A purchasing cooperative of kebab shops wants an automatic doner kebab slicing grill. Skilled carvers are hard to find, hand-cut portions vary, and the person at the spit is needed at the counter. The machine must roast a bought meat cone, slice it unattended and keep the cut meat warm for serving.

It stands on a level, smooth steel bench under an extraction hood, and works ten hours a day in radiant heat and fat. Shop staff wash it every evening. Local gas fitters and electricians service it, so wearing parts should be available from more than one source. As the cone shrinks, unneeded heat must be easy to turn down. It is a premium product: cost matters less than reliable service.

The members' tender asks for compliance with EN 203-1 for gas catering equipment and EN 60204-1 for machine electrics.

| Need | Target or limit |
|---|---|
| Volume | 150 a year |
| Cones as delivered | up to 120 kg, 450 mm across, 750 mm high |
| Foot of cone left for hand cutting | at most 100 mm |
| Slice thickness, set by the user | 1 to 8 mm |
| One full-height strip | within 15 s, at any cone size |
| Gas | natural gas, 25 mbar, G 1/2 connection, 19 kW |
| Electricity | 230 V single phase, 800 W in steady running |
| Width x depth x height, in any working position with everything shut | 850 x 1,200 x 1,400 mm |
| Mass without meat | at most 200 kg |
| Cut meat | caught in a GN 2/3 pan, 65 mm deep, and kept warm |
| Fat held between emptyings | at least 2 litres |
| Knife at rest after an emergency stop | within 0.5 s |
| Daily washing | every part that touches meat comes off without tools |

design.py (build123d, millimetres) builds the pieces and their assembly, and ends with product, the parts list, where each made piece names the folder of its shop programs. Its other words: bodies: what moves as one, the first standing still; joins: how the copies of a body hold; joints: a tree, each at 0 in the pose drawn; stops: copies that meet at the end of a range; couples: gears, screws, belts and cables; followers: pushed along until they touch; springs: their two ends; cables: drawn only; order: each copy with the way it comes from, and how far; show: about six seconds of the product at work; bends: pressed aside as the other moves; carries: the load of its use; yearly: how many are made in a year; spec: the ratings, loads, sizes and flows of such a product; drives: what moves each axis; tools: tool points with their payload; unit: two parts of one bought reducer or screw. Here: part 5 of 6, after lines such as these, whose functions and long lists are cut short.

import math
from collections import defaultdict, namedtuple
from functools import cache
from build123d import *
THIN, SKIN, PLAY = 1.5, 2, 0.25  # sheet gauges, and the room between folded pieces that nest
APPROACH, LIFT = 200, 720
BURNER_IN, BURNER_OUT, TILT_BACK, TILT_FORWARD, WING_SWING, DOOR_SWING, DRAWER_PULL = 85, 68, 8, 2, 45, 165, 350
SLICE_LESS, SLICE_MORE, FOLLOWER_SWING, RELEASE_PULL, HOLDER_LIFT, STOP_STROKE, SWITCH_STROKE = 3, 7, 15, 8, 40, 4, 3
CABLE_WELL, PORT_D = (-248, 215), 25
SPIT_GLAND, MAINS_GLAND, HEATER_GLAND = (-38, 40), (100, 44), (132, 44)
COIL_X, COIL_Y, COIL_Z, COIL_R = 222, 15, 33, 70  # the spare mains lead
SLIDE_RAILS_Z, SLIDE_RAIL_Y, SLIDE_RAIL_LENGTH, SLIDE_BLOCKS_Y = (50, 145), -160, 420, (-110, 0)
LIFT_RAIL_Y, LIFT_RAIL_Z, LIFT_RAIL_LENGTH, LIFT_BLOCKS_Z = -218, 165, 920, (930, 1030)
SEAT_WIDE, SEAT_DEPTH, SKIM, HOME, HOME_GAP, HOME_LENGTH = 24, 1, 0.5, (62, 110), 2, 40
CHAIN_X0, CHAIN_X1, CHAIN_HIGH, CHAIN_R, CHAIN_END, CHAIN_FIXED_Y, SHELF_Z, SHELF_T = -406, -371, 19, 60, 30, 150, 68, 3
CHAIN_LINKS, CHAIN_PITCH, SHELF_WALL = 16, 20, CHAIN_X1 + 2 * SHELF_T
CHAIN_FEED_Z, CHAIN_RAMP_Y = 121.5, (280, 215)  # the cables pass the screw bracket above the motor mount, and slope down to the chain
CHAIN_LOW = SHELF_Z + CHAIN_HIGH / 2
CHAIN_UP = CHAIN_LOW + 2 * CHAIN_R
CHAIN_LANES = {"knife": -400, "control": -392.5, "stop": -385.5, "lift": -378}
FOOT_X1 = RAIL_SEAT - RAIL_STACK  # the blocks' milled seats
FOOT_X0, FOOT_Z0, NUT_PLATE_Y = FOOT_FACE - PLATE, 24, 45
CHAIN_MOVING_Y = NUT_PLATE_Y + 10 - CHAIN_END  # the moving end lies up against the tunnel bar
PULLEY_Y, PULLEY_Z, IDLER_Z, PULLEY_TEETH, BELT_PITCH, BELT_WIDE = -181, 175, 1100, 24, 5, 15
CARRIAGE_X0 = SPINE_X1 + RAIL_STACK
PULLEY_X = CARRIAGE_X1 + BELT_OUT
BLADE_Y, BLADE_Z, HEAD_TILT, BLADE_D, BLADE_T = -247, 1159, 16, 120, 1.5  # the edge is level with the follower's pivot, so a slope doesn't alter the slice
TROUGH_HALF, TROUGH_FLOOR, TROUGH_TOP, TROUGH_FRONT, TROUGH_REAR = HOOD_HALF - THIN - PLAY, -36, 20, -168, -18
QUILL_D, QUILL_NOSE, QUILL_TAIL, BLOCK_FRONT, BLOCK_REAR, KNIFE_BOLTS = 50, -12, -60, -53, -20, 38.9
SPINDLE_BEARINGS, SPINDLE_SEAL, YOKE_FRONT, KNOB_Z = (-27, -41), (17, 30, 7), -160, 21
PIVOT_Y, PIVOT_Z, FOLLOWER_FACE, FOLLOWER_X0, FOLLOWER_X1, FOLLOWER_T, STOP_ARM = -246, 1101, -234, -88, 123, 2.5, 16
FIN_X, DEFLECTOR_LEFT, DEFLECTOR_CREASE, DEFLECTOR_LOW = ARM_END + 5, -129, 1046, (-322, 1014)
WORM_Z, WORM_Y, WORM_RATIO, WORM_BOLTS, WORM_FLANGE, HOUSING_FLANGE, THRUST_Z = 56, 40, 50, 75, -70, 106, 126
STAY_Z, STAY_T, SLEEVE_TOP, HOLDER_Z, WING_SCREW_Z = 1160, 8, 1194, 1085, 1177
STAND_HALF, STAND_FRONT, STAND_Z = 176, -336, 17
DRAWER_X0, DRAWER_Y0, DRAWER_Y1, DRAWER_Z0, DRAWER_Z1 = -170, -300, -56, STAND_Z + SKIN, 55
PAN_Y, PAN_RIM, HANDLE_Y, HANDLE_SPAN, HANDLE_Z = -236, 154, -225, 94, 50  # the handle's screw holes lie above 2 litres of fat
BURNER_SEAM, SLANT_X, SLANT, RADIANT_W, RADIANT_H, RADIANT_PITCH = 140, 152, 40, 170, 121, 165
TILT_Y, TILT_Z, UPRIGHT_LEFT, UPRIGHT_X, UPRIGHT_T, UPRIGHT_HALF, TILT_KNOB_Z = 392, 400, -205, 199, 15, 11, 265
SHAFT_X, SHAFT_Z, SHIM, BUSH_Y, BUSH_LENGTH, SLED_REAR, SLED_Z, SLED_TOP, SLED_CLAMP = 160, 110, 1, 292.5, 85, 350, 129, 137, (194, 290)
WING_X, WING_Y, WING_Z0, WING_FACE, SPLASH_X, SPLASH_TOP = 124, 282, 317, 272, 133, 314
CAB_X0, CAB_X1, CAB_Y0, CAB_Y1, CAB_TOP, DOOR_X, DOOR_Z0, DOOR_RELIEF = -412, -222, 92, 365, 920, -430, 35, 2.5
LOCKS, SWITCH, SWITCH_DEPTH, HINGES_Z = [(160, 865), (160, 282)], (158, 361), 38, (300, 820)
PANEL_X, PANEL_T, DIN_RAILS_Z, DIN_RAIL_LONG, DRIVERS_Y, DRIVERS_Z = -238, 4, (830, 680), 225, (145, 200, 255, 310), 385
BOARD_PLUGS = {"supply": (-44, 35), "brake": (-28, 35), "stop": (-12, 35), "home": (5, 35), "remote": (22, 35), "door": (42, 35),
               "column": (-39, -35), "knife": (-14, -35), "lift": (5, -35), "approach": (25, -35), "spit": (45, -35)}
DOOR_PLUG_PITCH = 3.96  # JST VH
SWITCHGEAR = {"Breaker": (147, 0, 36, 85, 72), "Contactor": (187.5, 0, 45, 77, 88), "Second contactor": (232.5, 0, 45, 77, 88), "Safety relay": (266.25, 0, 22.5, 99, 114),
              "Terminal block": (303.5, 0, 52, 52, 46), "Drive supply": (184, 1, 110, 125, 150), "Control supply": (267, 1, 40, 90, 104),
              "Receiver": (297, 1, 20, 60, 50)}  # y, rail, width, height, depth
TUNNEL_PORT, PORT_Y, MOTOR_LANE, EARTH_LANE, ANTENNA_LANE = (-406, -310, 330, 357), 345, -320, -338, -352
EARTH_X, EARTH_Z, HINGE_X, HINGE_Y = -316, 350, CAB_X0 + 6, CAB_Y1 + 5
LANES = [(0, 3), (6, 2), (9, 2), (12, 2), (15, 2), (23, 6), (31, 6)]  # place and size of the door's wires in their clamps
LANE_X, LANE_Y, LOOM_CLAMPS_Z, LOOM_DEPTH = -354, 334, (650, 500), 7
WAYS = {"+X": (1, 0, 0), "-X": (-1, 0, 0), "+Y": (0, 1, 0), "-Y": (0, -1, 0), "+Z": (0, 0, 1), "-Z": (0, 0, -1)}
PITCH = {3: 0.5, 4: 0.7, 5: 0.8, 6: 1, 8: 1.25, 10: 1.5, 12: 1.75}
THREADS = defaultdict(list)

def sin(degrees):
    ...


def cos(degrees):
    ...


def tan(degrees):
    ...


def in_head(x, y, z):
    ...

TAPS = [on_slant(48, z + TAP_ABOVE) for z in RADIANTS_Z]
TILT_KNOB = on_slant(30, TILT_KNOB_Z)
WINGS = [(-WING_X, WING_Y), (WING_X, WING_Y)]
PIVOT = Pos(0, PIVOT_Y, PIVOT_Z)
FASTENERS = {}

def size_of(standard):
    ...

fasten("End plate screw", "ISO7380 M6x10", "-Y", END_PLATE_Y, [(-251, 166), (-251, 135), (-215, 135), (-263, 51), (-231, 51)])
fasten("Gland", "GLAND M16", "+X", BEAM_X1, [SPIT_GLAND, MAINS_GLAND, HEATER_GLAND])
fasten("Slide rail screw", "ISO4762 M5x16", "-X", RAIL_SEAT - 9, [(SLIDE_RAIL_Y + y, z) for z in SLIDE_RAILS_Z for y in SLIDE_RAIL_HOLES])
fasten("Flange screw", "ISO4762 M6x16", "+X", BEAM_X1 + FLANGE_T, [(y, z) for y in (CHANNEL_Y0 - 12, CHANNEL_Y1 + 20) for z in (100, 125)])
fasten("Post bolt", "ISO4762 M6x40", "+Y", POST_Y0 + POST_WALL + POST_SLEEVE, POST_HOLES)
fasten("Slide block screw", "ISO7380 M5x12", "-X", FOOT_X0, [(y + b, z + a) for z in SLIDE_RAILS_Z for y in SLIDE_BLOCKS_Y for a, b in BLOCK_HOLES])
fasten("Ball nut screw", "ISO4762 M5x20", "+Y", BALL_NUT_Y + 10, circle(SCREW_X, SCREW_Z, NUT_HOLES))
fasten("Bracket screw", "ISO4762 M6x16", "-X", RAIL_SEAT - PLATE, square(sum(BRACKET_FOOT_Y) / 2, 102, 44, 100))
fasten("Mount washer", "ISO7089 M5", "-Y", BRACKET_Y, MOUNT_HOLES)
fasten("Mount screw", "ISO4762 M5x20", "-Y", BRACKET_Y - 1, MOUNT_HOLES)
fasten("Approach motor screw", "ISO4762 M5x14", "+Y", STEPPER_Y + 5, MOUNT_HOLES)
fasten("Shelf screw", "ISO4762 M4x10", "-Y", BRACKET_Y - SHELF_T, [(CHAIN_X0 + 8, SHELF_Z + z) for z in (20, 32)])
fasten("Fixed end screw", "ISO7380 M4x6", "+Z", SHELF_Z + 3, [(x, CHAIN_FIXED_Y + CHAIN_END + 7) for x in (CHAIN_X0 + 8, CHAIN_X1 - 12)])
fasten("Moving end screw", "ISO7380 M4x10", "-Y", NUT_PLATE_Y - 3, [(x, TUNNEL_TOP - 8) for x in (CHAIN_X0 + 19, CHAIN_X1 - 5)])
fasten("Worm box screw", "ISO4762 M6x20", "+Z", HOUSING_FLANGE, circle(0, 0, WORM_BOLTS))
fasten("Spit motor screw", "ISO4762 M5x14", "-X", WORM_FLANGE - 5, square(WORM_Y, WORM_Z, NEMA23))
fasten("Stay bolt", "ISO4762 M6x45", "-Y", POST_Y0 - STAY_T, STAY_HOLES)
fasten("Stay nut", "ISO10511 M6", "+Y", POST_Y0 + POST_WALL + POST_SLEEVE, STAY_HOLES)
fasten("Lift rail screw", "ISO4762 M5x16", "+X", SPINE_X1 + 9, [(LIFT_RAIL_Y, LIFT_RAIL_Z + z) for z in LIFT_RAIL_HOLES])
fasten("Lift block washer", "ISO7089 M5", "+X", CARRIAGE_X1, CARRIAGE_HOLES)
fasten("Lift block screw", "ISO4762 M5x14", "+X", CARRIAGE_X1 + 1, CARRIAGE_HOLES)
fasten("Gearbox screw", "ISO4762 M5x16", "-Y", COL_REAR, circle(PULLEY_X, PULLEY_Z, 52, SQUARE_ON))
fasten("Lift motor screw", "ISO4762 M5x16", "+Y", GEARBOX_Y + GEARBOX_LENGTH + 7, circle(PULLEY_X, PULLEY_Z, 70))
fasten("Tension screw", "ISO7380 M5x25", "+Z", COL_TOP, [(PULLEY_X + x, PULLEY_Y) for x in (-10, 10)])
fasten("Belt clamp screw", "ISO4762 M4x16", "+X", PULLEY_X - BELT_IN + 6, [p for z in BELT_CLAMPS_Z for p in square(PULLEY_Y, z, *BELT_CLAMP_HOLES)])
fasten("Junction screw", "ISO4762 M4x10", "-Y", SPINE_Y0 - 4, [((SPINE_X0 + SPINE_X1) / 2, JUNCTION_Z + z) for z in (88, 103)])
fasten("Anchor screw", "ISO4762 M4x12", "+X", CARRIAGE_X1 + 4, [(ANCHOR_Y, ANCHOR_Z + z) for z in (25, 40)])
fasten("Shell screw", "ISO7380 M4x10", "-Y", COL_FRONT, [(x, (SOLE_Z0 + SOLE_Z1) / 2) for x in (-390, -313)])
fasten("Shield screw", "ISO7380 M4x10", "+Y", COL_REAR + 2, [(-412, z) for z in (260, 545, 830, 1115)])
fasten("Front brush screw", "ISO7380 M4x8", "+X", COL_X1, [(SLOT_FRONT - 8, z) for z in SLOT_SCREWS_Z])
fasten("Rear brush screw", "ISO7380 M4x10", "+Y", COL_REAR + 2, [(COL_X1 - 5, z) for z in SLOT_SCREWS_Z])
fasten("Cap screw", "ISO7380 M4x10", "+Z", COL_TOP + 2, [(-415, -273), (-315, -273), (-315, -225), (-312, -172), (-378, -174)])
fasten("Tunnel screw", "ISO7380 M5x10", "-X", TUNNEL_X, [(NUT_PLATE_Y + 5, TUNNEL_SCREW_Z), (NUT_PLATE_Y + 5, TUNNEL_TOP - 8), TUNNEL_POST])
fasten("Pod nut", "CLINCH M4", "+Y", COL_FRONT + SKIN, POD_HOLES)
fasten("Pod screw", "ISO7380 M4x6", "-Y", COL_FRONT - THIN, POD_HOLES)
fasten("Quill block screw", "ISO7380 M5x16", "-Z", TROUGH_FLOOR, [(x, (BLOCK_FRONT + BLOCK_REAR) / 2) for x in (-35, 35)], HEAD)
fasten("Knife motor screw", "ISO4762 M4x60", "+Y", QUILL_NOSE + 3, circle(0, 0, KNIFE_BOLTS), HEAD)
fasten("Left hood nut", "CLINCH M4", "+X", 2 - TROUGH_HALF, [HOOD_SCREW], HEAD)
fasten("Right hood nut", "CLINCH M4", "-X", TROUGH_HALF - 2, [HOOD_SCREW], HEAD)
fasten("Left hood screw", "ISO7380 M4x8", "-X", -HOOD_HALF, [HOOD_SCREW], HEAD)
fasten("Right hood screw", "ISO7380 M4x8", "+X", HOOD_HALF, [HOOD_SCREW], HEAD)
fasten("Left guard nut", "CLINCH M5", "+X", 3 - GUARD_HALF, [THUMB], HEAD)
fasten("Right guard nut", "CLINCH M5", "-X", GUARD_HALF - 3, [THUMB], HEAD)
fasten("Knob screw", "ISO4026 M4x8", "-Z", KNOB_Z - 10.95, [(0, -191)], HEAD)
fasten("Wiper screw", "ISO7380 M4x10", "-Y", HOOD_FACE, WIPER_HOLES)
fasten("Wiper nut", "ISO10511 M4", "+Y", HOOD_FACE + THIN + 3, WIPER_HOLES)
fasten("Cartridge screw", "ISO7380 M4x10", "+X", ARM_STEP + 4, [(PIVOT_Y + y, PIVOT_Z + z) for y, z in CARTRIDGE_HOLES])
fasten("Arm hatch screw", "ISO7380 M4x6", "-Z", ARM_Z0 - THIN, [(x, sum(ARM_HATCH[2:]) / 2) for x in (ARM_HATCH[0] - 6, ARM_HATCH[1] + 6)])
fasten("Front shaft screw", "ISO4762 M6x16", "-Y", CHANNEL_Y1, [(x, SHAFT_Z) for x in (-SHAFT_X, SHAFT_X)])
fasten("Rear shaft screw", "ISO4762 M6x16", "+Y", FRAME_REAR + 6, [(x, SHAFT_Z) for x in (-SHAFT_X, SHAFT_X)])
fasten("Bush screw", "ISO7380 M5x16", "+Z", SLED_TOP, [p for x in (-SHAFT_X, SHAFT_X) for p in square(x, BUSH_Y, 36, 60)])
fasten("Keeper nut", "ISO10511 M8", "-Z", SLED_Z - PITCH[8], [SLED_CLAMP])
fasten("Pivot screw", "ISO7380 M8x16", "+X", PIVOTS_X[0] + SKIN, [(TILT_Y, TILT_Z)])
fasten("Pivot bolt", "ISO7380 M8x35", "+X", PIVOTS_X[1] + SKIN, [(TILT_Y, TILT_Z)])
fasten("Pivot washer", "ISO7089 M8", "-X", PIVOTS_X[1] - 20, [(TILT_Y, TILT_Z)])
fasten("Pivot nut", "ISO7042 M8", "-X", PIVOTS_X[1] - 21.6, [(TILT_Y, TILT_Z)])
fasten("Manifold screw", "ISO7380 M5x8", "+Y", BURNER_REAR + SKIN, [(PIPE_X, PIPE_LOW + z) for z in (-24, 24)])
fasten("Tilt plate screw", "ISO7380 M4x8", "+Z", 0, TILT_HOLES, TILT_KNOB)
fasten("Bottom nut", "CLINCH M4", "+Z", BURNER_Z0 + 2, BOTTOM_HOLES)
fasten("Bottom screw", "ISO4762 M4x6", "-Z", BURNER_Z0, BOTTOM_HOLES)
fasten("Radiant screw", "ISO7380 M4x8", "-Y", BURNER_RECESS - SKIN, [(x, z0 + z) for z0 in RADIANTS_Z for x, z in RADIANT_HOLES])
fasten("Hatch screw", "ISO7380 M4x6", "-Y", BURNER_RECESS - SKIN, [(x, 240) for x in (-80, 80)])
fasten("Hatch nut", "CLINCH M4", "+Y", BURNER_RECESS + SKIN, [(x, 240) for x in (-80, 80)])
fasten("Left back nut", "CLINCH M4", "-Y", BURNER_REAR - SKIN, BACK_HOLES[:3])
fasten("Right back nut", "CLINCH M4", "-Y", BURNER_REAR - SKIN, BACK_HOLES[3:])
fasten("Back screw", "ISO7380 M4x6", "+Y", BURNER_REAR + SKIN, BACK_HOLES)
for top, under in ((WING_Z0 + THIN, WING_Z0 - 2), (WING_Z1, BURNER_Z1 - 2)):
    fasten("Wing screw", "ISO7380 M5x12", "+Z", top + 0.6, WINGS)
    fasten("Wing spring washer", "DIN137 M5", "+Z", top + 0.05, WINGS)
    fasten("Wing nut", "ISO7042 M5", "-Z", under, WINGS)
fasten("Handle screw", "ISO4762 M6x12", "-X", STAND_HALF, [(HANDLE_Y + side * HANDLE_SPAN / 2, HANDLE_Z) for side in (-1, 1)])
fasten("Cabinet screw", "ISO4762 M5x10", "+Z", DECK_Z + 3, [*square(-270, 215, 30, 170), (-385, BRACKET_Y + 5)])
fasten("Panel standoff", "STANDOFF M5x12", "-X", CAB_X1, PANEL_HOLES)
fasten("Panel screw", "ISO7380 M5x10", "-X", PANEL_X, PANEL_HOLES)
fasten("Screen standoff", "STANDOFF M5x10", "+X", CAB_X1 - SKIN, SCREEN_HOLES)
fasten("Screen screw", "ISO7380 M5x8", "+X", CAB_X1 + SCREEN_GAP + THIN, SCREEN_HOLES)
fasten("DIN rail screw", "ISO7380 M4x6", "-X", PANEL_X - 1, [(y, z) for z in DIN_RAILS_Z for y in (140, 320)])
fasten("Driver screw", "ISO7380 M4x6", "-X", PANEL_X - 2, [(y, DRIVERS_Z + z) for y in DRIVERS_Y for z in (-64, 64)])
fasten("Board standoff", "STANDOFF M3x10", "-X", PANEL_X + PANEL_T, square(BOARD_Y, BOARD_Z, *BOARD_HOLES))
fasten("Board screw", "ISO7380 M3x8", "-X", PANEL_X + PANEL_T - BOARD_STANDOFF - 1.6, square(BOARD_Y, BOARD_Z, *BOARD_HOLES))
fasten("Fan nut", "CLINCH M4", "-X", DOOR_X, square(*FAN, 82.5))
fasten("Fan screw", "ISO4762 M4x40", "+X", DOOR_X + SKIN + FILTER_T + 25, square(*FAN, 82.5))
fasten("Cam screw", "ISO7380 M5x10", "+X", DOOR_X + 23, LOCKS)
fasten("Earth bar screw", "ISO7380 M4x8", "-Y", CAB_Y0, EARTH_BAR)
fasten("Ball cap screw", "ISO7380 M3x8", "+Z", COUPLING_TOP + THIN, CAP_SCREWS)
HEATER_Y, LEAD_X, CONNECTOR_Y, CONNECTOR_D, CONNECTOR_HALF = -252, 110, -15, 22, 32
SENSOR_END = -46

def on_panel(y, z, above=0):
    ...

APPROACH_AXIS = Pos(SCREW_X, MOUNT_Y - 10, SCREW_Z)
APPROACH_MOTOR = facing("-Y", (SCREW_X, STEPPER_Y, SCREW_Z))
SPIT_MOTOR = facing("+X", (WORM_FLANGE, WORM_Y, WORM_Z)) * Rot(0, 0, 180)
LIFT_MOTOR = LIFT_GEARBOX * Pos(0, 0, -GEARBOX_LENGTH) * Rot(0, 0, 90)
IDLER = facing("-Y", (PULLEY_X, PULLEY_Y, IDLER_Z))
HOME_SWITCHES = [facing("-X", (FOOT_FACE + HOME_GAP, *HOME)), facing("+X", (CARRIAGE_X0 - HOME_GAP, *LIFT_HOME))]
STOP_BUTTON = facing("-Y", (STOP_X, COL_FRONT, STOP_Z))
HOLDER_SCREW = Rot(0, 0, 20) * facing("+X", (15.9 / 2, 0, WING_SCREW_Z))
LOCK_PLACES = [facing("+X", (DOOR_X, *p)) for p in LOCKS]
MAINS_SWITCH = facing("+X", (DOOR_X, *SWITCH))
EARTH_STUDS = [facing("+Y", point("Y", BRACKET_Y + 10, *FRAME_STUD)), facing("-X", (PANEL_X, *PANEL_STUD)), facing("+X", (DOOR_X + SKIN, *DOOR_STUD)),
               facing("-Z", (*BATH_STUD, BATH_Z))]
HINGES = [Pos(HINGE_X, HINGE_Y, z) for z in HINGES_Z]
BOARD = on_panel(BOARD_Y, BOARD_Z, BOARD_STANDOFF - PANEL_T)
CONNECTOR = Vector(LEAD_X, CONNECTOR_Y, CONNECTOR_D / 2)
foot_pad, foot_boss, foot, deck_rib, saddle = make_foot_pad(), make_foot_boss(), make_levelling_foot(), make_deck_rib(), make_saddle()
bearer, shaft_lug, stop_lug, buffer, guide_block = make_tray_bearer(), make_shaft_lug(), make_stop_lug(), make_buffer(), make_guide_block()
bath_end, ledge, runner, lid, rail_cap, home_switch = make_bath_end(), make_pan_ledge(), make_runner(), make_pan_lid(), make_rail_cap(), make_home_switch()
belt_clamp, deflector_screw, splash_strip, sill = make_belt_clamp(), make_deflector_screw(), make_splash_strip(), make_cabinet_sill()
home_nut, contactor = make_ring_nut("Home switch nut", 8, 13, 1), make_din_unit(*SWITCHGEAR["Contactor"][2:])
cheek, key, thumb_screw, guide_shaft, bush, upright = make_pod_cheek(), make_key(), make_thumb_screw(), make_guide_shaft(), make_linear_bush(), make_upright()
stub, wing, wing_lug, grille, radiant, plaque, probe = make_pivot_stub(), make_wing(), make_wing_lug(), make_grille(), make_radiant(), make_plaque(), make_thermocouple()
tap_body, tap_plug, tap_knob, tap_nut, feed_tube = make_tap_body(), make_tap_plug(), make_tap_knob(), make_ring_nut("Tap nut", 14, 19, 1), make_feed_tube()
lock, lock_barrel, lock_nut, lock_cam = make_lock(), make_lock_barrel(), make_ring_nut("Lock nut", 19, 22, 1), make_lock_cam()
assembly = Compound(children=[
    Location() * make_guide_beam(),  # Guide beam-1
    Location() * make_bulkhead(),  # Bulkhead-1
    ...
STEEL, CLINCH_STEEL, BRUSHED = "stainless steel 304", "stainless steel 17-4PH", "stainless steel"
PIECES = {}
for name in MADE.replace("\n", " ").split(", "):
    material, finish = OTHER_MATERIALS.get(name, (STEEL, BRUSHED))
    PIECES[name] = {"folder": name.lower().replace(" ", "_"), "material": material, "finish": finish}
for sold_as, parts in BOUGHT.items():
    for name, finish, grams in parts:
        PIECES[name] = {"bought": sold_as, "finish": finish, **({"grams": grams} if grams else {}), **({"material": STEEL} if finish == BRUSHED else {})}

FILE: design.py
for name, screws in FASTENERS.items():  # clinch nuts and standoffs are of the hardened kind that is sold for stainless sheet
    PIECES[name] = {"bought": screws.standard, "finish": BRUSHED, "material": CLINCH_STEEL if screws.standard.startswith(("CLINCH", "STANDOFF")) else STEEL}
for name, d, high in (("Wing nut", 5, 5.1), ("Pivot nut", 8, 8)):  # no nylon insert stands the burner's heat
    PIECES[name].update(bought=f"all-metal lock nut ISO 7042 M{d}", threads=[{"male": False, "d": d, "pitch": PITCH[d], "from": [0, 0, 0], "to": [0, 0, high]}])
for name, threads in THREADS.items():
    PIECES[name]["threads"] = threads
PIECES["Gland"].update(finish="nickel", material="brass")
for name in ("Spit seal", "Spindle seal"):
    PIECES[name]["material"] = "rubber FKM"
PIECES["Rear bristles"].update(material="PA6", flexible=True)


def copies(*names):
    """'Pin' is Pin-1, or all of a set of fasteners; 'Pin-2' is that one; 'Pin*3' is Pin-1 to Pin-3."""
    found = []
    for name in names:
        name, _, count = name.partition("*")
        count = int(count or (len(FASTENERS[name].places) if name in FASTENERS else 1))
        found += [name] if name[-1].isdigit() or name[0] == "@" else [f"{name}-{k + 1}" for k in range(count)]
    return found


def joined(how, first, *others):
    return [[copies(first)[0], other, how] for other in copies(*others)]


def paired(how, first, second, count):
    return [[f"{first}-{k + 1}", f"{second}-{k + 1}", how] for k in range(count)]


def vector(way):
    return list(WAYS[way]) if isinstance(way, str) else list(way)


def together(way, travel, *names, **more):
    return [{"put": copies(*names), "from": vector(way), "travel": travel, **more}]


def put(way, travel, *names):
    return [step for name in copies(*names) for step in together(way, travel, name)]


def steered(path, *names):
    return [{"put": copies(*names), "path": [list(move) for move in path]}]


def screw(*names):
    """Each set of fasteners goes in along its own axis."""
    steps = []
    for name in names:
        standard, way, _, frame = FASTENERS[name]
        steps += together((frame * Pos(WAYS[way])).position - frame.position, size_of(standard)[-1] + 8, name)
    return steps


def group(name, first, *steps):
    return [{"group": name, "steps": [{"put": copies(*first.split(", "))}, *[step for some in steps for step in some]]}]


ALONG, UP = Vector(0, cos(HEAD_TILT), sin(HEAD_TILT)), Vector(0, -sin(HEAD_TILT), cos(HEAD_TILT))
OUT = Vector(sin(SLANT), -cos(SLANT), 0)
FIVE = range(1, 6)
SLED = copies("Sled", "Upright*2", "Linear bush*2", "Bush screw", "Tilt pad", "Pivot stub*2", "Sled clamp", "Keeper nut")

# Screws in the drives, the column, the arm and the head go in with a medium thread lock.
ORDER = [
    # Base
    {"put": ["Guide beam-1"]},
    *put("-Y", 30, "Bulkhead"), *put("+Y", 30, "Rear bulkhead"), *put("-Z", 20, "Foot pad*2"), *put("-X", 40, "Stop lug*2"), *put("+Z", 60, "Deck rib*2", "Saddle*2", "Deck"),
    # The beam's seats are milled at this stage, before anything is bolted to it
    *group("post", "Post", put("+Y", 30, "Post sleeve*5"), put("+Z", 20, "Post cap")),
    *group("cross frame", "Cross channel", put("-X", 20, "Channel flange"), put("+Y", 40, "Side rail"), put("-X", 40, "Rear rail"), put("+Y", 20, "Rail cap-1"),
           put("-X", 20, "Rail cap-2"), put("-X", 60, "@post"), put("-Z", 50, "Foot boss*2"), put("+Z", 80, "Shaft lug*4", "Tray bearer*2")),
    *put("+X", 100, "@cross frame"), *screw("Flange screw", "Post bolt"),
    *put("-Z", 90, "Levelling foot*2"), *put("-Y", 20, "End plate"), *screw("End plate screw", "Gland"),
    # Spit drive
    # The 51105 is separable: a tube presses its shaft washer to the shaft's shoulder, and its seat and balls are laid loose in the housing
    *group("spit shaft", "Spit shaft", put("-Z", 130, "Thrust bearing washer"), put("+X", 20, "Spit key")),
    # A tube anvil through the housing's skirt backs the 6005's inner ring while the shaft is pressed in
    *group("spit bearing", "Spit housing", together("-Z", 20, "Spit bearing outer", "Spit bearing inner"), put("+Z", 30, "Thrust bearing seat"),
           put("+Z", 170, "@spit shaft"), put("+Z", 50, "Spit seal")),
    *put("+Z", 100, "@spit bearing"),
    *group("spit gear motor", "Worm box, Worm, Worm wheel", together("-X", 40, "Spit motor", "Spit rotor"), screw("Spit motor screw")),
    *put("-Z", 100, "@spit gear motor"), *screw("Worm box screw"),
    *group("coupling", "Coupling body", put("+Z", 20, "Drive ball*3", "Ball cap"), screw("Ball cap screw")), *put("+Z", 50, "@coupling"), *put("+X", 60, "Coupling pin"),
    # Approach
    *put("-X", 40, "Slide rail*2"), *screw("Slide rail screw"),
    *[step for k, slid in ((2, 205), (1, 95), (4, 205), (3, 95)) for step in steered([(0, -slid, 0), (-60, 0, 0)], f"Guide block-{k}")],
    *put("+Y", 20, "Buffer-1"), *put("-Y", 20, "Buffer-2"), *put("-X", 45, "Home switch", "Home switch nut"), *put("+Z", 60, "Slide cover"),
    *group("column frame", "Spine", put("-Z", 20, "Sole"), put("+Z", 20, "Top plate"), put("+X", 60, "Stop lug-3"), put("+Y", 20, "Motor plate"), put("-Y", 20, "Switch lug"),
           put("+X", 20, "Foot plate", "Striker"),
           put("-X", 120, "Tunnel post", "Nut plate", "Tunnel bar"), put("-Z", 20, "Castor"), put("-Z", 20, "Buffer-4"),
           steered([(5, 0, 0), (0, -100, 0)], "Lift rail"), together("+X", 120, "Lift rail screw"), put("+Z", 280, "Guide block-5", "Guide block-6")),
    *put("-X", 200, "@column frame"), *screw("Slide block screw"),
    *steered([(0, 45, 0), (-100, 0, 0)], "Ball screw", "Ball nut"), *screw("Ball nut screw"),
    *group("bracket", "Screw bracket", put("+X", 20, "Bracket foot"), put("+Y", 20, "Earth stud-1")),
    *steered([(-2, 0, 0), (0, 130, 0)], "@bracket"), *screw("Bracket screw"),
    *together("+Y", 80, "Motor mount", "Support sleeve"), *screw("Mount washer", "Mount screw"),
    *put("+Y", 50, "Jaw coupling"), *together("+Y", 40, "Approach motor", "Approach rotor"), *screw("Approach motor screw"),
    # Lift
    *group("lift gear motor", "Lift gearbox, Planet carrier, Sun shaft", together("+Y", 40, "Lift motor", "Lift rotor"), screw("Lift motor screw")),
    *steered([(0, 50, 0), (-150, 0, 0)], "@lift gear motor"), *together("-Y", 150, "Gearbox screw"), *put("-Y", 150, "Drive pulley"), *put("+Z", 100, "Buffer-3"),
    *group("idler", "Idler fork", together("-Z", 60, "Idler", "Idler sleeve"), put("-Y", 40, "Idler axle")), *put("+X", 70, "@idler"), *screw("Tension screw"),
    {"put": ["Lift belt-1"], "in_place": "threaded"},
    *put("-X", 60, "Chain shelf"), *screw("Shelf screw"), *put("-X", 60, "Chain fixed end", "Chain moving end"), *screw("Fixed end screw", "Moving end screw"),
    # Arm
    *group("trough", "Trough", screw("Left hood nut", "Right hood nut")),
    *group("arm", "Arm floor", put("+Z", 70, "Arm root", "Arm bulkhead", "Arm front", "Arm back", "Arm box back"), put("+X", 20, "Arm end"), put(UP, 90, "@trough"),
           put("+Z", 40, "Arm roof", "Arm end roof"), put("-X", 20, "Tongue", "Carriage")),
    *steered([(0, -45, 0), (150, 0, 0)], "@arm"), *screw("Lift block washer", "Lift block screw"),
    *[step for k in (1, 2) for step in steered([(7, 0, 0), (0, -30, 0), (80, 0, 0)], f"Belt clamp-{k}")], *screw("Belt clamp screw"),
    *put("+X", 10, "Home switch nut-2"), *put("-X", 50, "Home switch-2"),
    *put("-Y", 60, "Junction box"), *screw("Junction screw"), *put("-Y", 60, "Cable anchor"), *screw("Anchor screw"),
    # Column skin
    *group("shield", "Heat shield", put("-Y", 20, "Belt guard"), together("-Y", 50, "Rear brush", "Rear bristles"), screw("Rear brush screw")), *put("+Y", 60, "@shield"),
    *screw("Shield screw"),
    *group("pod", "Pod", put("-X", 20, "Pod cheek-1"), put("+X", 20, "Pod cheek-2"), together("-Y", 50, "Touchscreen", "Screen glass"),
           put("+Y", 70, "Screen clamp")),
    *group("shell", "Column shell", screw("Pod nut"), put("+Z", 20, "Column cap"), put("+Y", 20, "Panel grommet*2"),
           together("-Y", 50, "Stop button", "Stop mushroom"), put("+Y", 50, "Stop nut"), together("-Y", 10, "Keypad", "Red key", "Yellow key", "Green key", "Orange key*3"),
           put("-Y", 20, "@pod"), screw("Pod screw"), put("+Y", 100, "Front brush"), screw("Front brush screw")),
    *steered([(0, 0, 5), (0, -150, 0)], "@shell"), *screw("Shell screw", "Cap screw"), *put("-X", 130, "Tunnel"), *screw("Tunnel screw"),
    # Follower and cutting unit
    *group("follower shaft", "Follower shaft", together("-X", 30, "Follower bearing outer-2", "Follower bearing inner-2"),
           together("-X", 30, "Follower bearing outer-1", "Follower bearing inner-1"),
           put("-Y", 20, "Follower clip")),
    *group("cartridge", "Cartridge", put("+X", 40, "@follower shaft"), put("-X", 10, "Sensor nut"), together("-X", 20, "Angle sensor", "Sensor rotor")),
    *steered([(0.5 - SENSOR_END, 0, 0), (0, 60, 0)], "@cartridge"), *screw("Cartridge screw"), *put("-Z", 20, "Arm hatch"), *screw("Arm hatch screw"),
    *put("+X", 20, "Follower stop", "Follower keeper"), *steered([(3.3, 0, 0), (0, 50 * cos(FOLLOWER_SWING), 50 * sin(FOLLOWER_SWING))], "Follower"),
    *group("release", "Release body", put("-X", 40, "Release spring"), put("-X", 60, "Release pin"), put("+X", 20, "Ball knob")),
    *put("+X", 10, "Release washer"), *put("+X", 30, "@release"), *steered([(0, -42, 0), (0, -150, -60)], "Deflector"), *put("+Z", 16, "Deflector screw*2"),
    *put(UP, 70, "Head grommet"), *steered([ALONG * 35, UP * 60], "Thickness screw"), *put(-ALONG, 40, "Wave washer"), *put("-X", 20, "Thickness clip"),
    *group("yoke", "Yoke", put(ALONG, 10, "Yoke nut")), *steered([ALONG * 17, UP * 90], "@yoke"), *steered([ALONG * -3, UP * 90], "Knife motor", "Knife rotor"),
    *put(ALONG, 70, "Quill block"), *screw("Quill block screw"),
    *group("spindle", "Spindle", put(ALONG, 10, "Drive pin", "Index pin"), put(-ALONG, 60, "Spindle seal"), together(-ALONG, 50, "Spindle bearing outer-1", "Spindle bearing inner-1"),
           put(-ALONG, 50, "Bearing spacer"),
           together(-ALONG, 50, "Spindle bearing outer-2", "Spindle bearing inner-2"), put("-X", 30, "Spindle clip")),
    *group("quill", "Quill", put(ALONG, 60, "@spindle")), *put(ALONG, 60, "@quill"),
    *group("guard", "Guard", screw("Left guard nut", "Right guard nut"), put("-X", 20, "Guard pin-1"), put("+X", 20, "Guard pin-2")), *put(ALONG, 40, "@guard"),
    *screw("Knife motor screw"), *put(ALONG, 20, "Blade", "Blade screw"),
    *put(ALONG, 50, "Blade cover"), *put("-X", 20, "Thumb screw-1"), *put("+X", 20, "Thumb screw-2"),
    *group("hood", "Hood", put("-Y", 20, "Hood face"), put("+Y", 20, "Wiper"), screw("Wiper screw", "Wiper nut")), *put(-ALONG, 200, "@hood"),
    *screw("Left hood screw", "Right hood screw"),
    *put(-ALONG, 20, "Thickness knob"), *screw("Knob screw"),
    # Burner unit
    *[step for k in (1, 2) for step in group(f"shaft {k}", f"Guide shaft-{k}", put("+Y", 160, f"Linear bush-{k}"), put("-Y", 90, f"Shaft collar-{k}"))],
    *put("+Z", 50, "@shaft 1", "@shaft 2"), *put("+Z", 30, "Shaft shim*2"), *screw("Front shaft screw", "Rear shaft screw"),
    *group("sled", "Sled", put("+Z", 20, "Upright*2"), put("-X", 20, "Tilt pad"), put("+X", 20, "Pivot stub*2"), put("+Z", 60, "Sled clamp"), together("-Z", 50, "Keeper nut")),
    *steered([(0, 0, 3), (0, 170, 0)], "@sled"), *screw("Bush screw"), *group("drip tray", "Drip tray", put("+Z", 40, "Drip collar"), put("-Z", 20, "Drip cleat")),
    *together("+Z", 120, "@drip tray", aside=dict.fromkeys(SLED, [0, BURNER_OUT, 0])),  # with the sled slid back
    *group("manifold", "Manifold", put("+Z", 10, "Manifold cap"), put("+Y", 60, "Manifold lug", "Gas inlet"), *[together("+Z", 750, f"Gas tap-{k}", f"Tap plug-{k}") for k in FIVE],
           *[steered([(0, 0, -10), (-60, 0, 0)], f"Feed tube-{k}") for k in FIVE]),
    *group("hatch", "Hatch", put("-Y", 20, "Hatch handle")), *group("bottom", "Burner bottom", screw("Bottom nut", "Bottom screw")),
    *group("left side", "Burner left side", screw("Left back nut")), *group("right side", "Burner right side", put(-OUT, 20, "Tilt plate"), screw("Tilt plate screw", "Right back nut")),
    *group("burner", "Burner front", screw("Hatch nut"), put("-X", 20, "@left side"), put("+X", 20, "@right side"), put("-Y", 20, "Wing lug*2", "Splash strip*2"),
           put("+Z", 20, "Burner top"), put("-Z", 20, "@bottom"),
           steered([OUT * -24, (0, 150, 0)], "@manifold"), put(OUT, 30, "Tap nut*5", "Tap knob*5"),
           *[steered([(-10, 0, 0), (0, 90, 0)], f"Radiant-{k}", f"Ceramic plaque-{k}") for k in FIVE], put("-Y", 60, "Grille*5"), screw("Radiant screw"),
           put("+Y", 70, "Thermocouple*5"),
           put("-Y", 60, "@hatch"), screw("Hatch screw"), put("-Y", 40, "Wing*2"), screw("Wing spring washer", "Wing screw"),
           steered([(0, 0, -13), (0, -50, 0)], "Wing nut-1", "Wing nut-2"), together("-Z", 13, "Wing nut-3", "Wing nut-4")),
    *put("+Z", 220, "@burner"), *steered([(40, 0, 0), (0, 60, 0)], "Pivot screw"), *screw("Pivot bolt", "Pivot washer", "Pivot nut"), *put(OUT, 50, "Tilt knob"),
    *put("+Y", 80, "Burner back"), *screw("Back screw", "Manifold screw"),
    # Cabinet
    *group("cabinet", "Cabinet shell", put("-Z", 20, "Cabinet floor"), put("+Z", 20, "Cabinet roof"), put("-X", 20, "Cabinet sill*2"),
           put("+Y", 20, "Frame leaf*2", "Outlet hood"), put("+X", 20, "Panel standoff"), put("-X", 20, "Screen standoff"), put("+X", 20, "Heat screen"), screw("Screen screw"),
           put("+Y", 20, "Earth bar"), screw("Earth bar screw")),
    *put("-X", 220, "@cabinet"), *together("+Z", 60, "Cabinet screw"), *put("+Z", 80, "Well grommet"), *put("+Z", 20, "Entry plate"),
    *group("panel", "Mounting panel", put("+X", 20, "Board standoff"), put("-X", 20, "Earth stud-2", "DIN rail*2"), screw("DIN rail screw"),
           put("-X", 20, "Spit driver", "Approach driver", "Lift driver", "Knife driver", "Control board"),
           screw("Driver screw", "Board screw"),
           put("-Y", 240, "End clamp*2", "Terminal block", "Safety relay", "Contactor-2", "Contactor-1", "Breaker", "Receiver", "Control supply", "End clamp-3", "Drive supply", "End clamp-4",
               "End clamp-5")),
    *put("-X", 200, "@panel"), *screw("Panel screw"), *put("-Y", 20, "Cable clamp-1"),
    *group("door", "Door", screw("Fan nut"), put("-X", 20, "Vent cover"), put("+Y", 20, "Door leaf*2"), put("+X", 20, "Earth stud-3"), put("+X", 40, "Door seal", "Fan filter", "Fan"),
           screw("Fan screw"), together("-X", 50, "Mains switch", "Mains button"), put("+X", 20, "Cable clamp-2"),
           *[together("-X", 40, f"Lock-{k}", f"Lock barrel-{k}") for k in (1, 2)],
           put("+X", 45, "Lock nut*3", "Lock cam*2"), screw("Cam screw")),
    *steered([(0, 12, 0), (-60, 0, 0)], "@door"), *put("+Z", 70, "Hinge pin*2"),
    # Trays, spit and top stay
    *group("bath", "Bath tub", put("-X", 20, "Bath end-1"), put("+X", 20, "Bath end-2", "Bath lug"), put("+Z", 60, "Pan ledge*2"), put("-Z", 70, "Earth stud-4"),
           put("-Z", 20, "Stand left", "Stand right"), put("-Y", 20, "Stand panel"), put("-Z", 40, "Runner*2", "Lead clamp"),
           steered([(0, 0, -4), (0, 70, 0), (0, 0, -70)], "Bath heater"), put("+Z", 100, "Meat pan"), put("+Z", 40, "Pan lid*2")),
    *group("drawer", "Drawer tub", put("-X", 20, "Drawer end"), put("+X", 20, "Drawer front", "Drawer handle"), screw("Handle screw")),
    *group("tray", "Tray", put("+Z", 20, "Tray upstand")),
    *together("-Y", 120, "Bath plug", "Bath socket"), *steered([(0, 0, 6), (0, -400, 0)], "@bath"), *put("+X", 380, "@drawer"), *steered([(0, 0, 14), (0, -500, 0)], "@tray"),
    *group("spit", "Spit cup", put("+Z", 40, "Spit bar"), put("+Z", 20, "Spit tip")), *put("+Z", 40, "@spit"),
    *group("plate", "Meat plate", put("-Z", 20, "Plate collar")), *put("+Z", 850, "@plate"),
    *group("holder pin", "Holder pin", put("-Z", 30, "Holder bush")),
    *group("stay", "Top stay", put("+Z", 20, "Holder sleeve"), put("-Z", 120, "@holder pin"), put("+Z", 20, "Holder knob"), put((cos(20), sin(20), 0), 20, "Holder screw")),
    *put("+Z", 120, "@stay"), *screw("Stay bolt", "Stay nut"),
]

JOINS = [
    # TIG welds; laps of thin sheet are spot welded, and the earth studs are stud welded
    *joined("weld", "Guide beam", "Bulkhead", "Rear bulkhead", "Foot pad*2", "Stop lug*2", "Deck rib*2", "Saddle*2", "Deck"), *joined("weld", "Screw bracket", "Bracket foot"),
    *joined("weld", "Cross channel", "Channel flange", "Side rail", "Foot boss-1", "Shaft lug*2", "Tray bearer*2"),
    *joined("weld", "Rear rail", "Side rail", "Rail cap-2", "Foot boss-2", "Shaft lug-3", "Shaft lug-4"),
    *joined("weld", "Side rail", "Rail cap"), *joined("weld", "Post", "Post sleeve*5", "Post cap", "Rail cap-2"), *joined("weld", "Deck", "Deck rib*2"),
    *joined("weld", "Spine", "Sole", "Top plate", "Stop lug-3", "Motor plate", "Switch lug"),
    *joined("weld", "Foot plate", "Sole", "Motor plate", "Striker", "Tunnel post", "Nut plate", "Tunnel bar"),
    *joined("weld", "Arm floor", "Arm root", "Arm bulkhead", "Arm front", "Arm back", "Arm box back", "Arm end"),
    *joined("weld", "Trough", "Arm front", "Arm back", "Arm roof", "Arm end roof"),
    *joined("weld", "Arm roof", "Arm root", "Arm front", "Arm back", "Arm box back", "Arm bulkhead"), *joined("weld", "Arm end roof", "Arm front", "Arm back", "Arm end"),
    *joined("weld", "Tongue", "Arm root", "Carriage"), *joined("weld", "Hood", "Hood face"), *joined("weld", "Yoke", "Yoke nut"), *joined("weld", "Pod", "Pod cheek*2"),
    *joined("weld", "Column shell", "Column cap"),
    *joined("weld", "Sled", "Upright*2"), *joined("weld", "Upright-2", "Tilt pad"), *joined("weld", "Manifold", "Manifold cap", "Manifold lug", "Gas inlet"),
    *joined("weld", "Hatch", "Hatch handle"),
    *joined("weld", "Burner front", "Burner left side", "Burner right side", "Wing lug*2", "Splash strip*2", "Burner top", "Burner bottom"),
    *joined("weld", "Burner top", "Burner left side", "Burner right side"), *joined("weld", "Burner bottom", "Burner left side", "Burner right side"),
    *joined("weld", "Cabinet shell", "Cabinet floor", "Cabinet roof", "Cabinet sill*2", "Frame leaf*2", "Outlet hood"), *joined("weld", "Cabinet floor", "Cabinet sill-1"),
    *joined("weld", "Cabinet roof", "Cabinet sill-2"), *joined("weld", "Door", "Vent cover", "Door leaf*2"),
    *[[name, f"Earth stud-{k + 1}", "weld"] for k, name in enumerate(copies("Screw bracket", "Mounting panel", "Door", "Bath tub"))],
    *joined("weld", "Bath tub", "Bath end*2", "Stand left", "Stand right", "Stand panel"), *paired("weld", "Bath end", "Pan ledge", 2),
    *joined("weld", "Bath end-2", "Bath lug"), *joined("weld", "Stand left", "Runner*2"), *joined("weld", "Stand right", "Runner*2"),
    *joined("weld", "Drawer tub", "Drawer end", "Drawer front"), *joined("weld", "Meat plate", "Plate collar"),
    *joined("weld", "Drip tray", "Drip collar", "Drip cleat"), *joined("weld", "Tray", "Tray upstand"), *joined("weld", "Spit bar", "Spit cup", "Spit tip"),
    *joined("weld", "Top stay", "Holder sleeve"),
    # Fits
    *joined("press", "Spit housing", "Spit bearing outer", "Spit seal"), *joined("press", "Spit shaft", "Spit bearing inner", "Thrust bearing washer", "Spit key", "Coupling pin"),
    *joined("press", "Coupling body", "Coupling pin"), *joined("press", "Holder pin", "Holder bush"), *joined("press", "Cartridge", "Follower bearing outer*2"),
    *joined("press", "Follower shaft", "Follower bearing inner*2"),
    *joined("glue", "Quill", "Spindle bearing outer*2"), *joined("press", "Quill", "Spindle seal"),
    *joined("press", "Spindle", "Spindle bearing inner*2", "Drive pin", "Index pin"),
    *joined("press", "Arm end", "Follower stop", "Follower keeper"),
    *joined("press", "Guard", "Guard pin*2", "Left guard nut", "Right guard nut"), *joined("press", "Trough", "Left hood nut", "Right hood nut"),
    *joined("press", "Idler fork", "Idler axle"), *joined("press", "Column shell", "Pod nut"), *joined("press", "Burner front", "Hatch nut"), *joined("press", "Door", "Fan nut"),
    *joined("press", "Burner left side", "Left back nut"), *joined("press", "Burner right side", "Right back nut"), *joined("press", "Burner bottom", "Bottom nut"),
    *joined("press", "Cabinet shell", "Panel standoff", "Screen standoff"), *joined("press", "Mounting panel", "Board standoff"),
    *paired("press", "Tap plug", "Tap knob", 5), *joined("press", "Guide beam", "Well grommet"), *joined("press", "Cabinet floor", "Entry plate"),
    *joined("press", "Column shell", "Panel grommet*2"), *joined("press", "Trough", "Head grommet"),
    *joined("press", "Ball screw", "Support sleeve"),  # a push fit, drawn against the screw's shoulder by the unit's lock nut
    # Bought clamps, clips and adhesive backs
    *joined("clamp", "Ball screw", "Jaw coupling"), *joined("clamp", "Jaw coupling", "Approach rotor"), *joined("clamp", "Worm", "Spit rotor"),
    *joined("clamp", "Sun shaft", "Lift rotor"),
    *joined("clamp", "Planet carrier", "Drive pulley"), *paired("clamp", "Guide shaft", "Shaft collar", 2), *joined("clamp", "Manifold", "Gas tap*5"),
    *joined("clamp", "Touchscreen", "Screen clamp"),
    *paired("crimp", "Gas tap", "Feed tube", 5), *paired("crimp", "Radiant", "Feed tube", 5),  # compression fittings with olives, which a spanner undoes
    *joined("crimp", "Rear brush", "Rear bristles"),
    *joined("clamp", "DIN rail-1", "Breaker", "Contactor*2", "Safety relay", "Terminal block", "End clamp-1", "End clamp-4"),
    *joined("clamp", "DIN rail-2", "Drive supply", "Control supply", "Receiver", "End clamp-2", "End clamp-3", "End clamp-5"),
    *joined("glue", "Column shell", "Keypad"), *joined("glue", "Bath tub", "Bath heater"), *joined("glue", "Cabinet shell", "Cable clamp-1"),
    *joined("glue", "Door", "Cable clamp-2", "Door seal"), *joined("glue", "Runner-2", "Lead clamp"),
    # What lies in place by its weight, and lifts off
    *joined("rests", "Slide cover", "Saddle*2"), *joined("rests", "Meat pan", "Pan ledge*2"), *joined("rests", "Pan lid-1", "Meat pan"),
    *joined("rests", "Pan lid-2", "Meat pan"), *joined("rests", "Tray", "Bath end*2", "Bath tub"),
    *joined("rests", "Drip tray", "Tray bearer*2"), *joined("rests", "Spit cup", "Drive ball*3"), *joined("rests", "Meat plate", "Spit cup"),
    *paired("rests", "Hinge pin", "Door leaf", 2),
]

BODIES = {
    "frame": copies("Guide beam"),
    "column": copies("Spine", "Sole", "Motor plate", "Foot plate", "Nut plate", "Top plate", "Striker", "Tunnel post", "Castor", "Lift rail", "Lift gearbox", "Lift motor",
                     "Idler sleeve", "Idler fork", "Lift belt", "Junction box", "Column shell", "Panel grommet*2", "Heat shield", "Belt guard", "Column cap", "Front brush",
                     "Rear brush", "Rear bristles", "Tunnel", "Pod", "Pod cheek*2", "Touchscreen", "Screen glass", "Screen clamp", "Keypad", "Red key", "Yellow key",
                     "Green key", "Orange key*3", "Stop button", "Stop nut", "Guide block*4", "Ball nut", "Stop lug-3", "Buffer-3", "Buffer-4", "Slide block screw",
                     "Ball nut screw", "Lift rail screw", "Gearbox screw", "Lift motor screw", "Idler axle", "Tension screw", "Junction screw", "Shell screw", "Shield screw",
                     "Front brush screw", "Rear brush screw", "Cap screw", "Tunnel screw", "Pod nut", "Pod screw", "Tunnel bar", "Switch lug", "Home switch-2",
                     "Home switch nut-2", "Chain moving end", "Moving end screw"),
    "approach screw": copies("Ball screw", "Support sleeve", "Jaw coupling", "Approach rotor"),
    "lift pulley": copies("Planet carrier", "Drive pulley"),
    "lift rotor": copies("Sun shaft", "Lift rotor"),
    "idler": copies("Idler"),
    "stop mushroom": copies("Stop mushroom"),
    "arm": copies("Carriage", "Tongue", "Arm floor", "Arm roof", "Arm end roof", "Arm root", "Arm front", "Arm back", "Arm box back", "Arm bulkhead", "Arm end", "Deflector",
                  "Cartridge", "Follower bearing outer*2", "Angle sensor", "Follower stop", "Release body", "Release spring", "Trough", "Head grommet", "Hood", "Hood face",
                  "Wiper", "Quill block", "Guide block-5", "Guide block-6", "Belt clamp*2", "Cable anchor", "Lift block washer", "Lift block screw", "Belt clamp screw",
                  "Anchor screw", "Quill block screw", "Left hood nut", "Right hood nut", "Left hood screw", "Right hood screw", "Wiper screw", "Wiper nut", "Cartridge screw",
                  "Deflector screw*2", "Arm hatch", "Arm hatch screw", "Sensor nut", "Follower keeper", "Release washer"),
    "cutting unit": copies("Quill", "Spindle bearing outer*2", "Bearing spacer", "Spindle seal", "Knife motor", "Yoke", "Yoke nut", "Guard", "Guard pin*2", "Left guard nut",
                           "Right guard nut", "Blade cover", "Thumb screw*2", "Knife motor screw"),
    "knife": copies("Spindle", "Spindle bearing inner*2", "Spindle clip", "Drive pin", "Index pin", "Blade", "Blade screw", "Knife rotor"),
    "thickness knob": copies("Thickness screw", "Wave washer", "Thickness clip", "Thickness knob", "Knob screw"),
    "follower": copies("Follower", "Follower shaft", "Follower bearing inner*2", "Follower clip", "Sensor rotor"),
    "release pin": copies("Release pin", "Ball knob"),
    "spit": copies("Spit shaft", "Spit key", "Worm wheel", "Spit bearing inner", "Thrust bearing washer", "Coupling body", "Coupling pin", "Drive ball*3", "Ball cap",
                   "Ball cap screw", "Spit cup", "Spit bar", "Spit tip", "Meat plate", "Plate collar"),
    "drawer": copies("Drawer tub", "Drawer end", "Drawer front", "Drawer handle", "Handle screw"),
    "spit rotor": copies("Worm", "Spit rotor"),
    "holder": copies("Holder pin", "Holder bush", "Holder knob"),
    "holder screw": copies("Holder screw"),
    "sled": copies("Sled", "Upright*2", "Linear bush*2", "Bush screw", "Tilt pad"),
    "sled clamp": copies("Sled clamp", "Keeper nut"),
    "burner": copies("Burner front", "Burner left side", "Burner right side", "Burner top", "Burner bottom", "Burner back", "Pivot stub*2", "Tilt plate", "Wing lug*2",
                     "Grille*5", "Hatch", "Hatch handle", "Radiant*5", "Ceramic plaque*5", "Thermocouple*5", "Gas tap*5", "Tap nut*5", "Feed tube*5", "Manifold",
                     "Manifold cap", "Manifold lug", "Manifold screw", "Gas inlet", "Pivot screw", "Pivot bolt", "Pivot washer", "Pivot nut", "Radiant screw", "Hatch screw",
                     "Hatch nut", "Left back nut", "Right back nut", "Back screw", "Wing screw", "Wing spring washer", "Wing nut", "Splash strip*2", "Tilt plate screw",
                     "Bottom nut", "Bottom screw"),
    "tilt knob": copies("Tilt knob"),
    "door": copies("Door", "Vent cover", "Door leaf*2", "Hinge pin*2", "Fan", "Fan nut", "Fan screw", "Lock*2", "Lock nut*3", "Mains switch", "Earth stud-3", "Cable clamp-2",
                   "Door seal", "Fan filter"),
    "mains button": copies("Mains button"),
    "upper lock": copies("Lock barrel-1", "Lock cam-1", "Cam screw-1"),
    "lower lock": copies("Lock barrel-2", "Lock cam-2", "Cam screw-2"),
    "left wing": copies("Wing-1"),
    "right wing": copies("Wing-2"),
    **{f"tap {k}": copies(f"Tap plug-{k}", f"Tap knob-{k}") for k in FIVE},
}


def joint(name, kind, on, moves, at, axis, limits=None, **more):
    return {"name": name, "type": kind, "on": on, "moves": moves, "at": list(at), "axis": vector(axis), **({"range": limits} if limits else {}), **more}


BLADE_CENTRE = in_head(0, 0, 0)
JOINTS = [
    joint("approach", "slide", "frame", "column", (FOOT_X1, sum(SLIDE_BLOCKS_Y) / 2, sum(SLIDE_RAILS_Z) / 2), "+Y", [0, APPROACH]),
    joint("approach screw", "hinge", "frame", "approach screw", APPROACH_AXIS.position, "+Y"),
    joint("lift", "slide", "column", "arm", (CARRIAGE_X0, LIFT_RAIL_Y, sum(LIFT_BLOCKS_Z) / 2), "+Z", [-LIFT, 0]),
    joint("lift pulley", "hinge", "column", "lift pulley", (PULLEY_X, PULLEY_Y, PULLEY_Z), "+Y"),
    joint("lift rotor", "hinge", "column", "lift rotor", LIFT_MOTOR.position, "+Y"),
    joint("idler", "hinge", "column", "idler", IDLER.position, "+Y"),
    joint("emergency stop", "slide", "column", "stop mushroom", STOP_BUTTON.position, "+Y", [0, STOP_STROKE], holds_by=copies("Stop mushroom", "Stop button")),
    joint("thickness", "slide", "arm", "cutting unit", in_head(0, BLOCK_REAR, 0), ALONG, [-SLICE_LESS, SLICE_MORE]),
    joint("thickness knob", "hinge", "arm", "thickness knob", in_head(0, TROUGH_FRONT, KNOB_Z), ALONG, [-360 * SLICE_MORE, 360 * SLICE_LESS],
          holds_by=copies("Wave washer", "Trough")),
    joint("knife", "hinge", "cutting unit", "knife", BLADE_CENTRE, ALONG),
    # The meat turns the follower against the return spring inside the angle sensor; that spring isn't listed
    joint("follower", "hinge", "arm", "follower", PIVOT.position, "+X", [-2 * FOLLOWER_SWING, 0], holds_by="load"),
    joint("release", "slide", "arm", "release pin", (FIN_X, PIVOT_Y, PIVOT_Z), "+X", [0, RELEASE_PULL]),
    joint("spit", "hinge", "frame", "spit", (0, 0, THRUST_Z), "+Z"),
    joint("spit rotor", "hinge", "frame", "spit rotor", SPIT_MOTOR.position, "+X"),
    joint("drawer", "slide", "frame", "drawer", (STAND_HALF, HANDLE_Y, DRAWER_Z0), "+X", [0, DRAWER_PULL], comes_out=True),
    joint("holder screw", "screw", "frame", "holder screw", HOLDER_SCREW.position, (cos(20), sin(20), 0), [0, 2200], pitch=PITCH[6], comes_out=True),
    joint("holder", "slide", "frame", "holder", (0, 0, STAY_Z), "+Z", [0, HOLDER_LIFT], after={"holder screw": 360}, holds_by=copies("Holder screw", "Holder pin")),
    joint("sled clamp", "screw", "sled", "sled clamp", (*SLED_CLAMP, SLED_Z), "+Z", [0, 360], pitch=PITCH[8]),
    joint("burner slide", "slide", "frame", "sled", (0, BUSH_Y, SHAFT_Z), "+Y", [-BURNER_IN, BURNER_OUT], after={"sled clamp": 360}, holds_by=copies("Sled clamp", "Side rail")),
    joint("burner tilt", "hinge", "sled", "burner", (0, TILT_Y, TILT_Z), "+X", [-TILT_BACK, TILT_FORWARD]),
    joint("tilt knob", "screw", "burner", "tilt knob", TILT_KNOB.position, OUT, [-360 * 11, 360 * 21], pitch=PITCH[8], comes_out=True),
    joint("door", "hinge", "frame", "door", HINGES[0].position, "-Z", [0, DOOR_SWING], after={"upper lock": 90, "lower lock": 90}, holds_by="hand"),
    joint("mains switch", "slide", "door", "mains button", MAINS_SWITCH.position, "+X", [0, SWITCH_STROKE], holds_by=copies("Mains button", "Mains switch")),
    *[joint(name, "hinge", "door", name, place.position, way, [0, 90], holds_by=copies(f"Lock cam-{k}", "Cabinet shell"))
      for k, name, place, way in zip((1, 2), ("upper lock", "lower lock"), LOCK_PLACES, ("+X", "-X"))],
    joint("left wing", "hinge", "burner", "left wing", (*WINGS[0], WING_Z0), "+Z", [0, WING_SWING], holds_by=copies("Wing spring washer-1", "Wing-1")),
    joint("right wing", "hinge", "burner", "right wing", (*WINGS[1], WING_Z0), "-Z", [0, WING_SWING], holds_by=copies("Wing spring washer-2", "Wing-2")),
    # A tap is also pressed in by 3 mm to light it, which its joint leaves out
    *[joint(f"tap {k}", "hinge", "burner", f"tap {k}", TAPS[k - 1].position, OUT, [-90, 0], holds_by=copies(f"Tap plug-{k}", f"Gas tap-{k}")) for k in FIVE],
]
PULLEY_TURN = 360 / (PULLEY_TEETH * BELT_PITCH)  # degrees a millimetre

# Rails
#   230 V, 10 A: mains lead -> terminal block -> breaker -> mains switch on the door -> terminal block -> both supplies, and by its connector the bath heater (1.7 A).
#   Earth: terminal block -> the door's stud, the heater's third core and the bath's stud, and the earth bar on the cabinet -> the studs of frame and panel.
#   48 V, 20 A and 26 A for 3 s: drive supply -> two contactors in series -> the four drivers, on 2.5 mm2. The motors' peaks together take 1050 W, 22 A, from it.
#   24 V, 2.5 A: control supply -> safety relay and control board (fused at 2 A) -> touchscreen, home switches, fan and the mains switch's lamp.
#   Safe 24 V, 0.5 A: the board's 24 V through the safety relay's instant contact -> the lift's brake, and the step, run and enable inputs of all four drivers.
#   5 V, 0.5 A: the board's regulator -> its controller, angle sensor, keypad and the remote control's receiver.
# Loads
#   Spit motor and encoder: spit driver, 4 A, by a hybrid cable through the guide beam.
#   Approach motor and encoder: approach driver, 4 A, by a hybrid cable through the cabinet's floor.
#   Lift motor, encoder and brake: lift driver, 6 A and 18 A peak, by a hybrid cable (1.5 mm2) through the energy chain.
#     The brake (24 V, 0.3 A) lies between safe 24 V and the lift driver's brake output, so a stop, a trip or the loss of 48 V lets it fall in, whatever the controller does.
#   Knife motor and Hall encoder: knife driver, 3.5 A and 10 A peak, by a hybrid cable through energy chain, junction box, travelling loop and arm.
#   The alarm outputs of all four drivers share one input of the board, which then stops every axis.
#   Angle sensor, keypad, touchscreen and the lift's home switch: the board's column plug, by the control cable and the junction box. Approach's home switch: the home plug.
#   Stop button: two channels to the safety relay. Safe 24 V goes at once, so the knife's driver brakes it in 0.12 s; after 0.5 s both contactors drop the 48 V.
#     The relay watches their mirror contacts, and closes again only when the green key is pressed and let go; that key's two wires only pass through the board.
#   Thermocouples: each feeds the magnet of its own gas tap.
# The four cables in the energy chain are PUR drag-chain cables, rated for 7.5 diameters of radius in motion, and are tied to both end brackets.
# Those in the travelling loop are highly flexible ones.
def cable(d, finish, *way, radius=None):
    """A cable through corner points, each rounded to the radius or to its own fourth number; a name says which body carries the points after it."""
    stations, radii, body = [], [], "frame"
    for item in way:
        if isinstance(item, str):
            body = item
        else:
            x, y, z, *own = item
            stations.append((body, Vector(x, y, z)))
            radii += own or [radius or 3.5 * d]
    runs = [(b - a).normalized() for (_, a), (_, b) in zip(stations, stations[1:])]
    through = [(*stations[0], runs[0])]
    for (body, corner), r, before, after in zip(stations[1:-1], radii[1:], runs, runs[1:]):
        setback = r * tan(before.get_angle(after) / 2)
        bend = [(body, corner - before * setback, before), (body, corner + after * setback, after)] if setback > 1 else [(body, corner, after)]
        through += [station for station in bend if station[1] != through[-1][1]]
    through.append((*stations[-1], runs[-1]))
    return {"d": d, "finish": finish, "through": [[body, list(at), list(heading)] for body, at, heading in through]}


def terminal(name, k, side):
    """Screw terminal k of a unit on the DIN rails, in its upper (1) or lower (-1) row."""
    y, rail, wide, high, deep = SWITCHGEAR[name]
    return (on_panel(y, DIN_RAILS_Z[rail]) * Pos((k - (wide // 10 - 1) / 2) * 9, side * 0.4 * high, 0.75 * deep - 4)).position


def driver_plug(k, up):
    return (on_panel(DRIVERS_Y[k], DRIVERS_Z) * Pos(0, up, 88)).position


def board_plug(name):
    return (BOARD * Pos(*BOARD_PLUGS[name], 1.6)).position


def out_to(x, start):
    return start, (x, start.Y, start.Z)


def link(d, finish, start, end, x):
    """From one terminal to another, in front of the switchgear."""
    return cable(d, finish, *out_to(x, start), *out_to(x, end)[::-1])


def through_chain(name, x, z):
    """Through the cabinet's floor and the screw bracket, round the energy chain, and behind the tunnel bar down to a run at x and z in the column."""
    lane, straight, turn = CHAIN_LANES[name], CHAIN_LINKS * CHAIN_PITCH - math.pi * CHAIN_R, NUT_PLATE_Y + 48
    nose = (CHAIN_FIXED_Y + CHAIN_MOVING_Y - straight) / 2 - CHAIN_R
    return ((lane, PORT_Y, 290), (lane, PORT_Y, CHAIN_FEED_Z), (lane, CHAIN_RAMP_Y[0], CHAIN_FEED_Z), (lane, CHAIN_RAMP_Y[1], CHAIN_LOW), (lane, nose, CHAIN_LOW, CHAIN_R),
            "column", (lane, nose, CHAIN_UP, CHAIN_R), (lane, turn, CHAIN_UP), (x, turn, z))


def to_door(lane, finish, start, end, depth):
    """Through a clamp on the cabinet, a bight past the hinges and a clamp on the door, to the back of a part there."""
    (place, d), (upper, lower) = LANES[lane], LOOM_CLAMPS_Z
    on_wall, on_door, inside = (LANE_X - place, CAB_Y1 - SKIN - LOOM_DEPTH), (DOOR_X + SKIN + LOOM_DEPTH, LANE_Y - place), DOOR_X + SWITCH_DEPTH + 5 * d
    return cable(d, finish, *out_to(-378, start), (*on_wall, upper + 45), (*on_wall, upper - 30), (on_wall[0], on_door[1] - 20, 585),
                 "door", (*on_door, lower + 30), (*on_door, lower - 35), (inside, end[0], 440), (inside, *end), (DOOR_X + depth, *end))


def door_pin(k):
    return board_plug("door") + (0, (1.5 - k) * DOOR_PLUG_PITCH, 0)


def earth_terminal(up):
    """The way into a terminal of the earth bar."""
    return (EARTH_X - 26, CAB_Y0 + 8, EARTH_Z + up), (EARTH_X - 6, CAB_Y0 + 8, EARTH_Z + up)


def stud_tip(k):
    return (EARTH_STUDS[k] * Pos(0, 0, 12)).position


BLACK, PALE, RED, BLUE, EARTH = "black rubber", "#8d9094 plastic", "#c0281e plastic", "#2850b0 plastic", "#9db52a plastic"
ORANGE, WELL_X, WELL_Y = "#e07a28 plastic", CABLE_WELL[0], CABLE_WELL[1]
APPROACH_PLUG = (APPROACH_MOTOR * Pos(35, 0, -69)).position
COIL = [(COIL_X + COIL_R * sin(turn), COIL_Y + COIL_R * cos(turn), COIL_Z - turn / 36) for turn in range(0, 990, 45)]
MAINS = cable(8, BLACK, *out_to(-397, terminal("Terminal block", 0, -1)), (-385, 290, 440), (-385, WELL_Y - 5, 370), (-330, WELL_Y - 5, 290), (WELL_X - 4, WELL_Y - 5, 290),
              (WELL_X - 4, WELL_Y - 5, MAINS_GLAND[1]), (WELL_X - 4, *MAINS_GLAND), (-100, *MAINS_GLAND), (150, COIL[0][1], COIL_Z), COIL[0])
MAINS["through"] += [["frame", list(at), [at[1] - COIL_Y, COIL_X - at[0], -1.6]] for at in COIL[1:]]
CABLES = [
    MAINS,

    # Through the guide beam
    cable(6, PALE, *out_to(-396, terminal("Terminal block", 2, -1)), (-396, 185, 600), (-388, 175, 330), (-300, WELL_Y - 4, 255), (WELL_X + 5, WELL_Y - 4, 255),
          (WELL_X + 5, WELL_Y - 4, HEATER_GLAND[1]),
          (WELL_X + 5, *HEATER_GLAND), (30, *HEATER_GLAND), (CONNECTOR.X, HEATER_GLAND[0], CONNECTOR.Z), CONNECTOR + (0, CONNECTOR_HALF, 0)),
    cable(6, PALE, CONNECTOR - (0, CONNECTOR_HALF, 0), (LEAD_X, HEATER_Y - 72, CONNECTOR.Z), (LEAD_X, HEATER_Y - 72, 55), (25, HEATER_Y - 72, 55)),
    cable(7, ORANGE, *out_to(-372, driver_plug(0, -30)), (-372, 190, 272), (-320, WELL_Y + 5, 272), (WELL_X - 4, WELL_Y + 5, 272), (WELL_X - 4, WELL_Y + 5, 90),
          (WELL_X + 8, 30, 90), (WELL_X + 8, *SPIT_GLAND), (-82, *SPIT_GLAND), (SPIT_MOTOR * Pos(33.5, 0, -12)).position, (SPIT_MOTOR * Pos(33.5, 0, -69)).position, radius=22),
    cable(4, PALE, *out_to(-378, board_plug("home")), (-378, 228, 300), (-290, WELL_Y + 5, 244), (WELL_X + 5, WELL_Y + 5, 244), (WELL_X + 5, WELL_Y + 5, HOME[1]),
          (-230, 150, HOME[1]), (-230, *HOME), (HOME_SWITCHES[0] * Pos(0, 0, -HOME_LENGTH)).position),
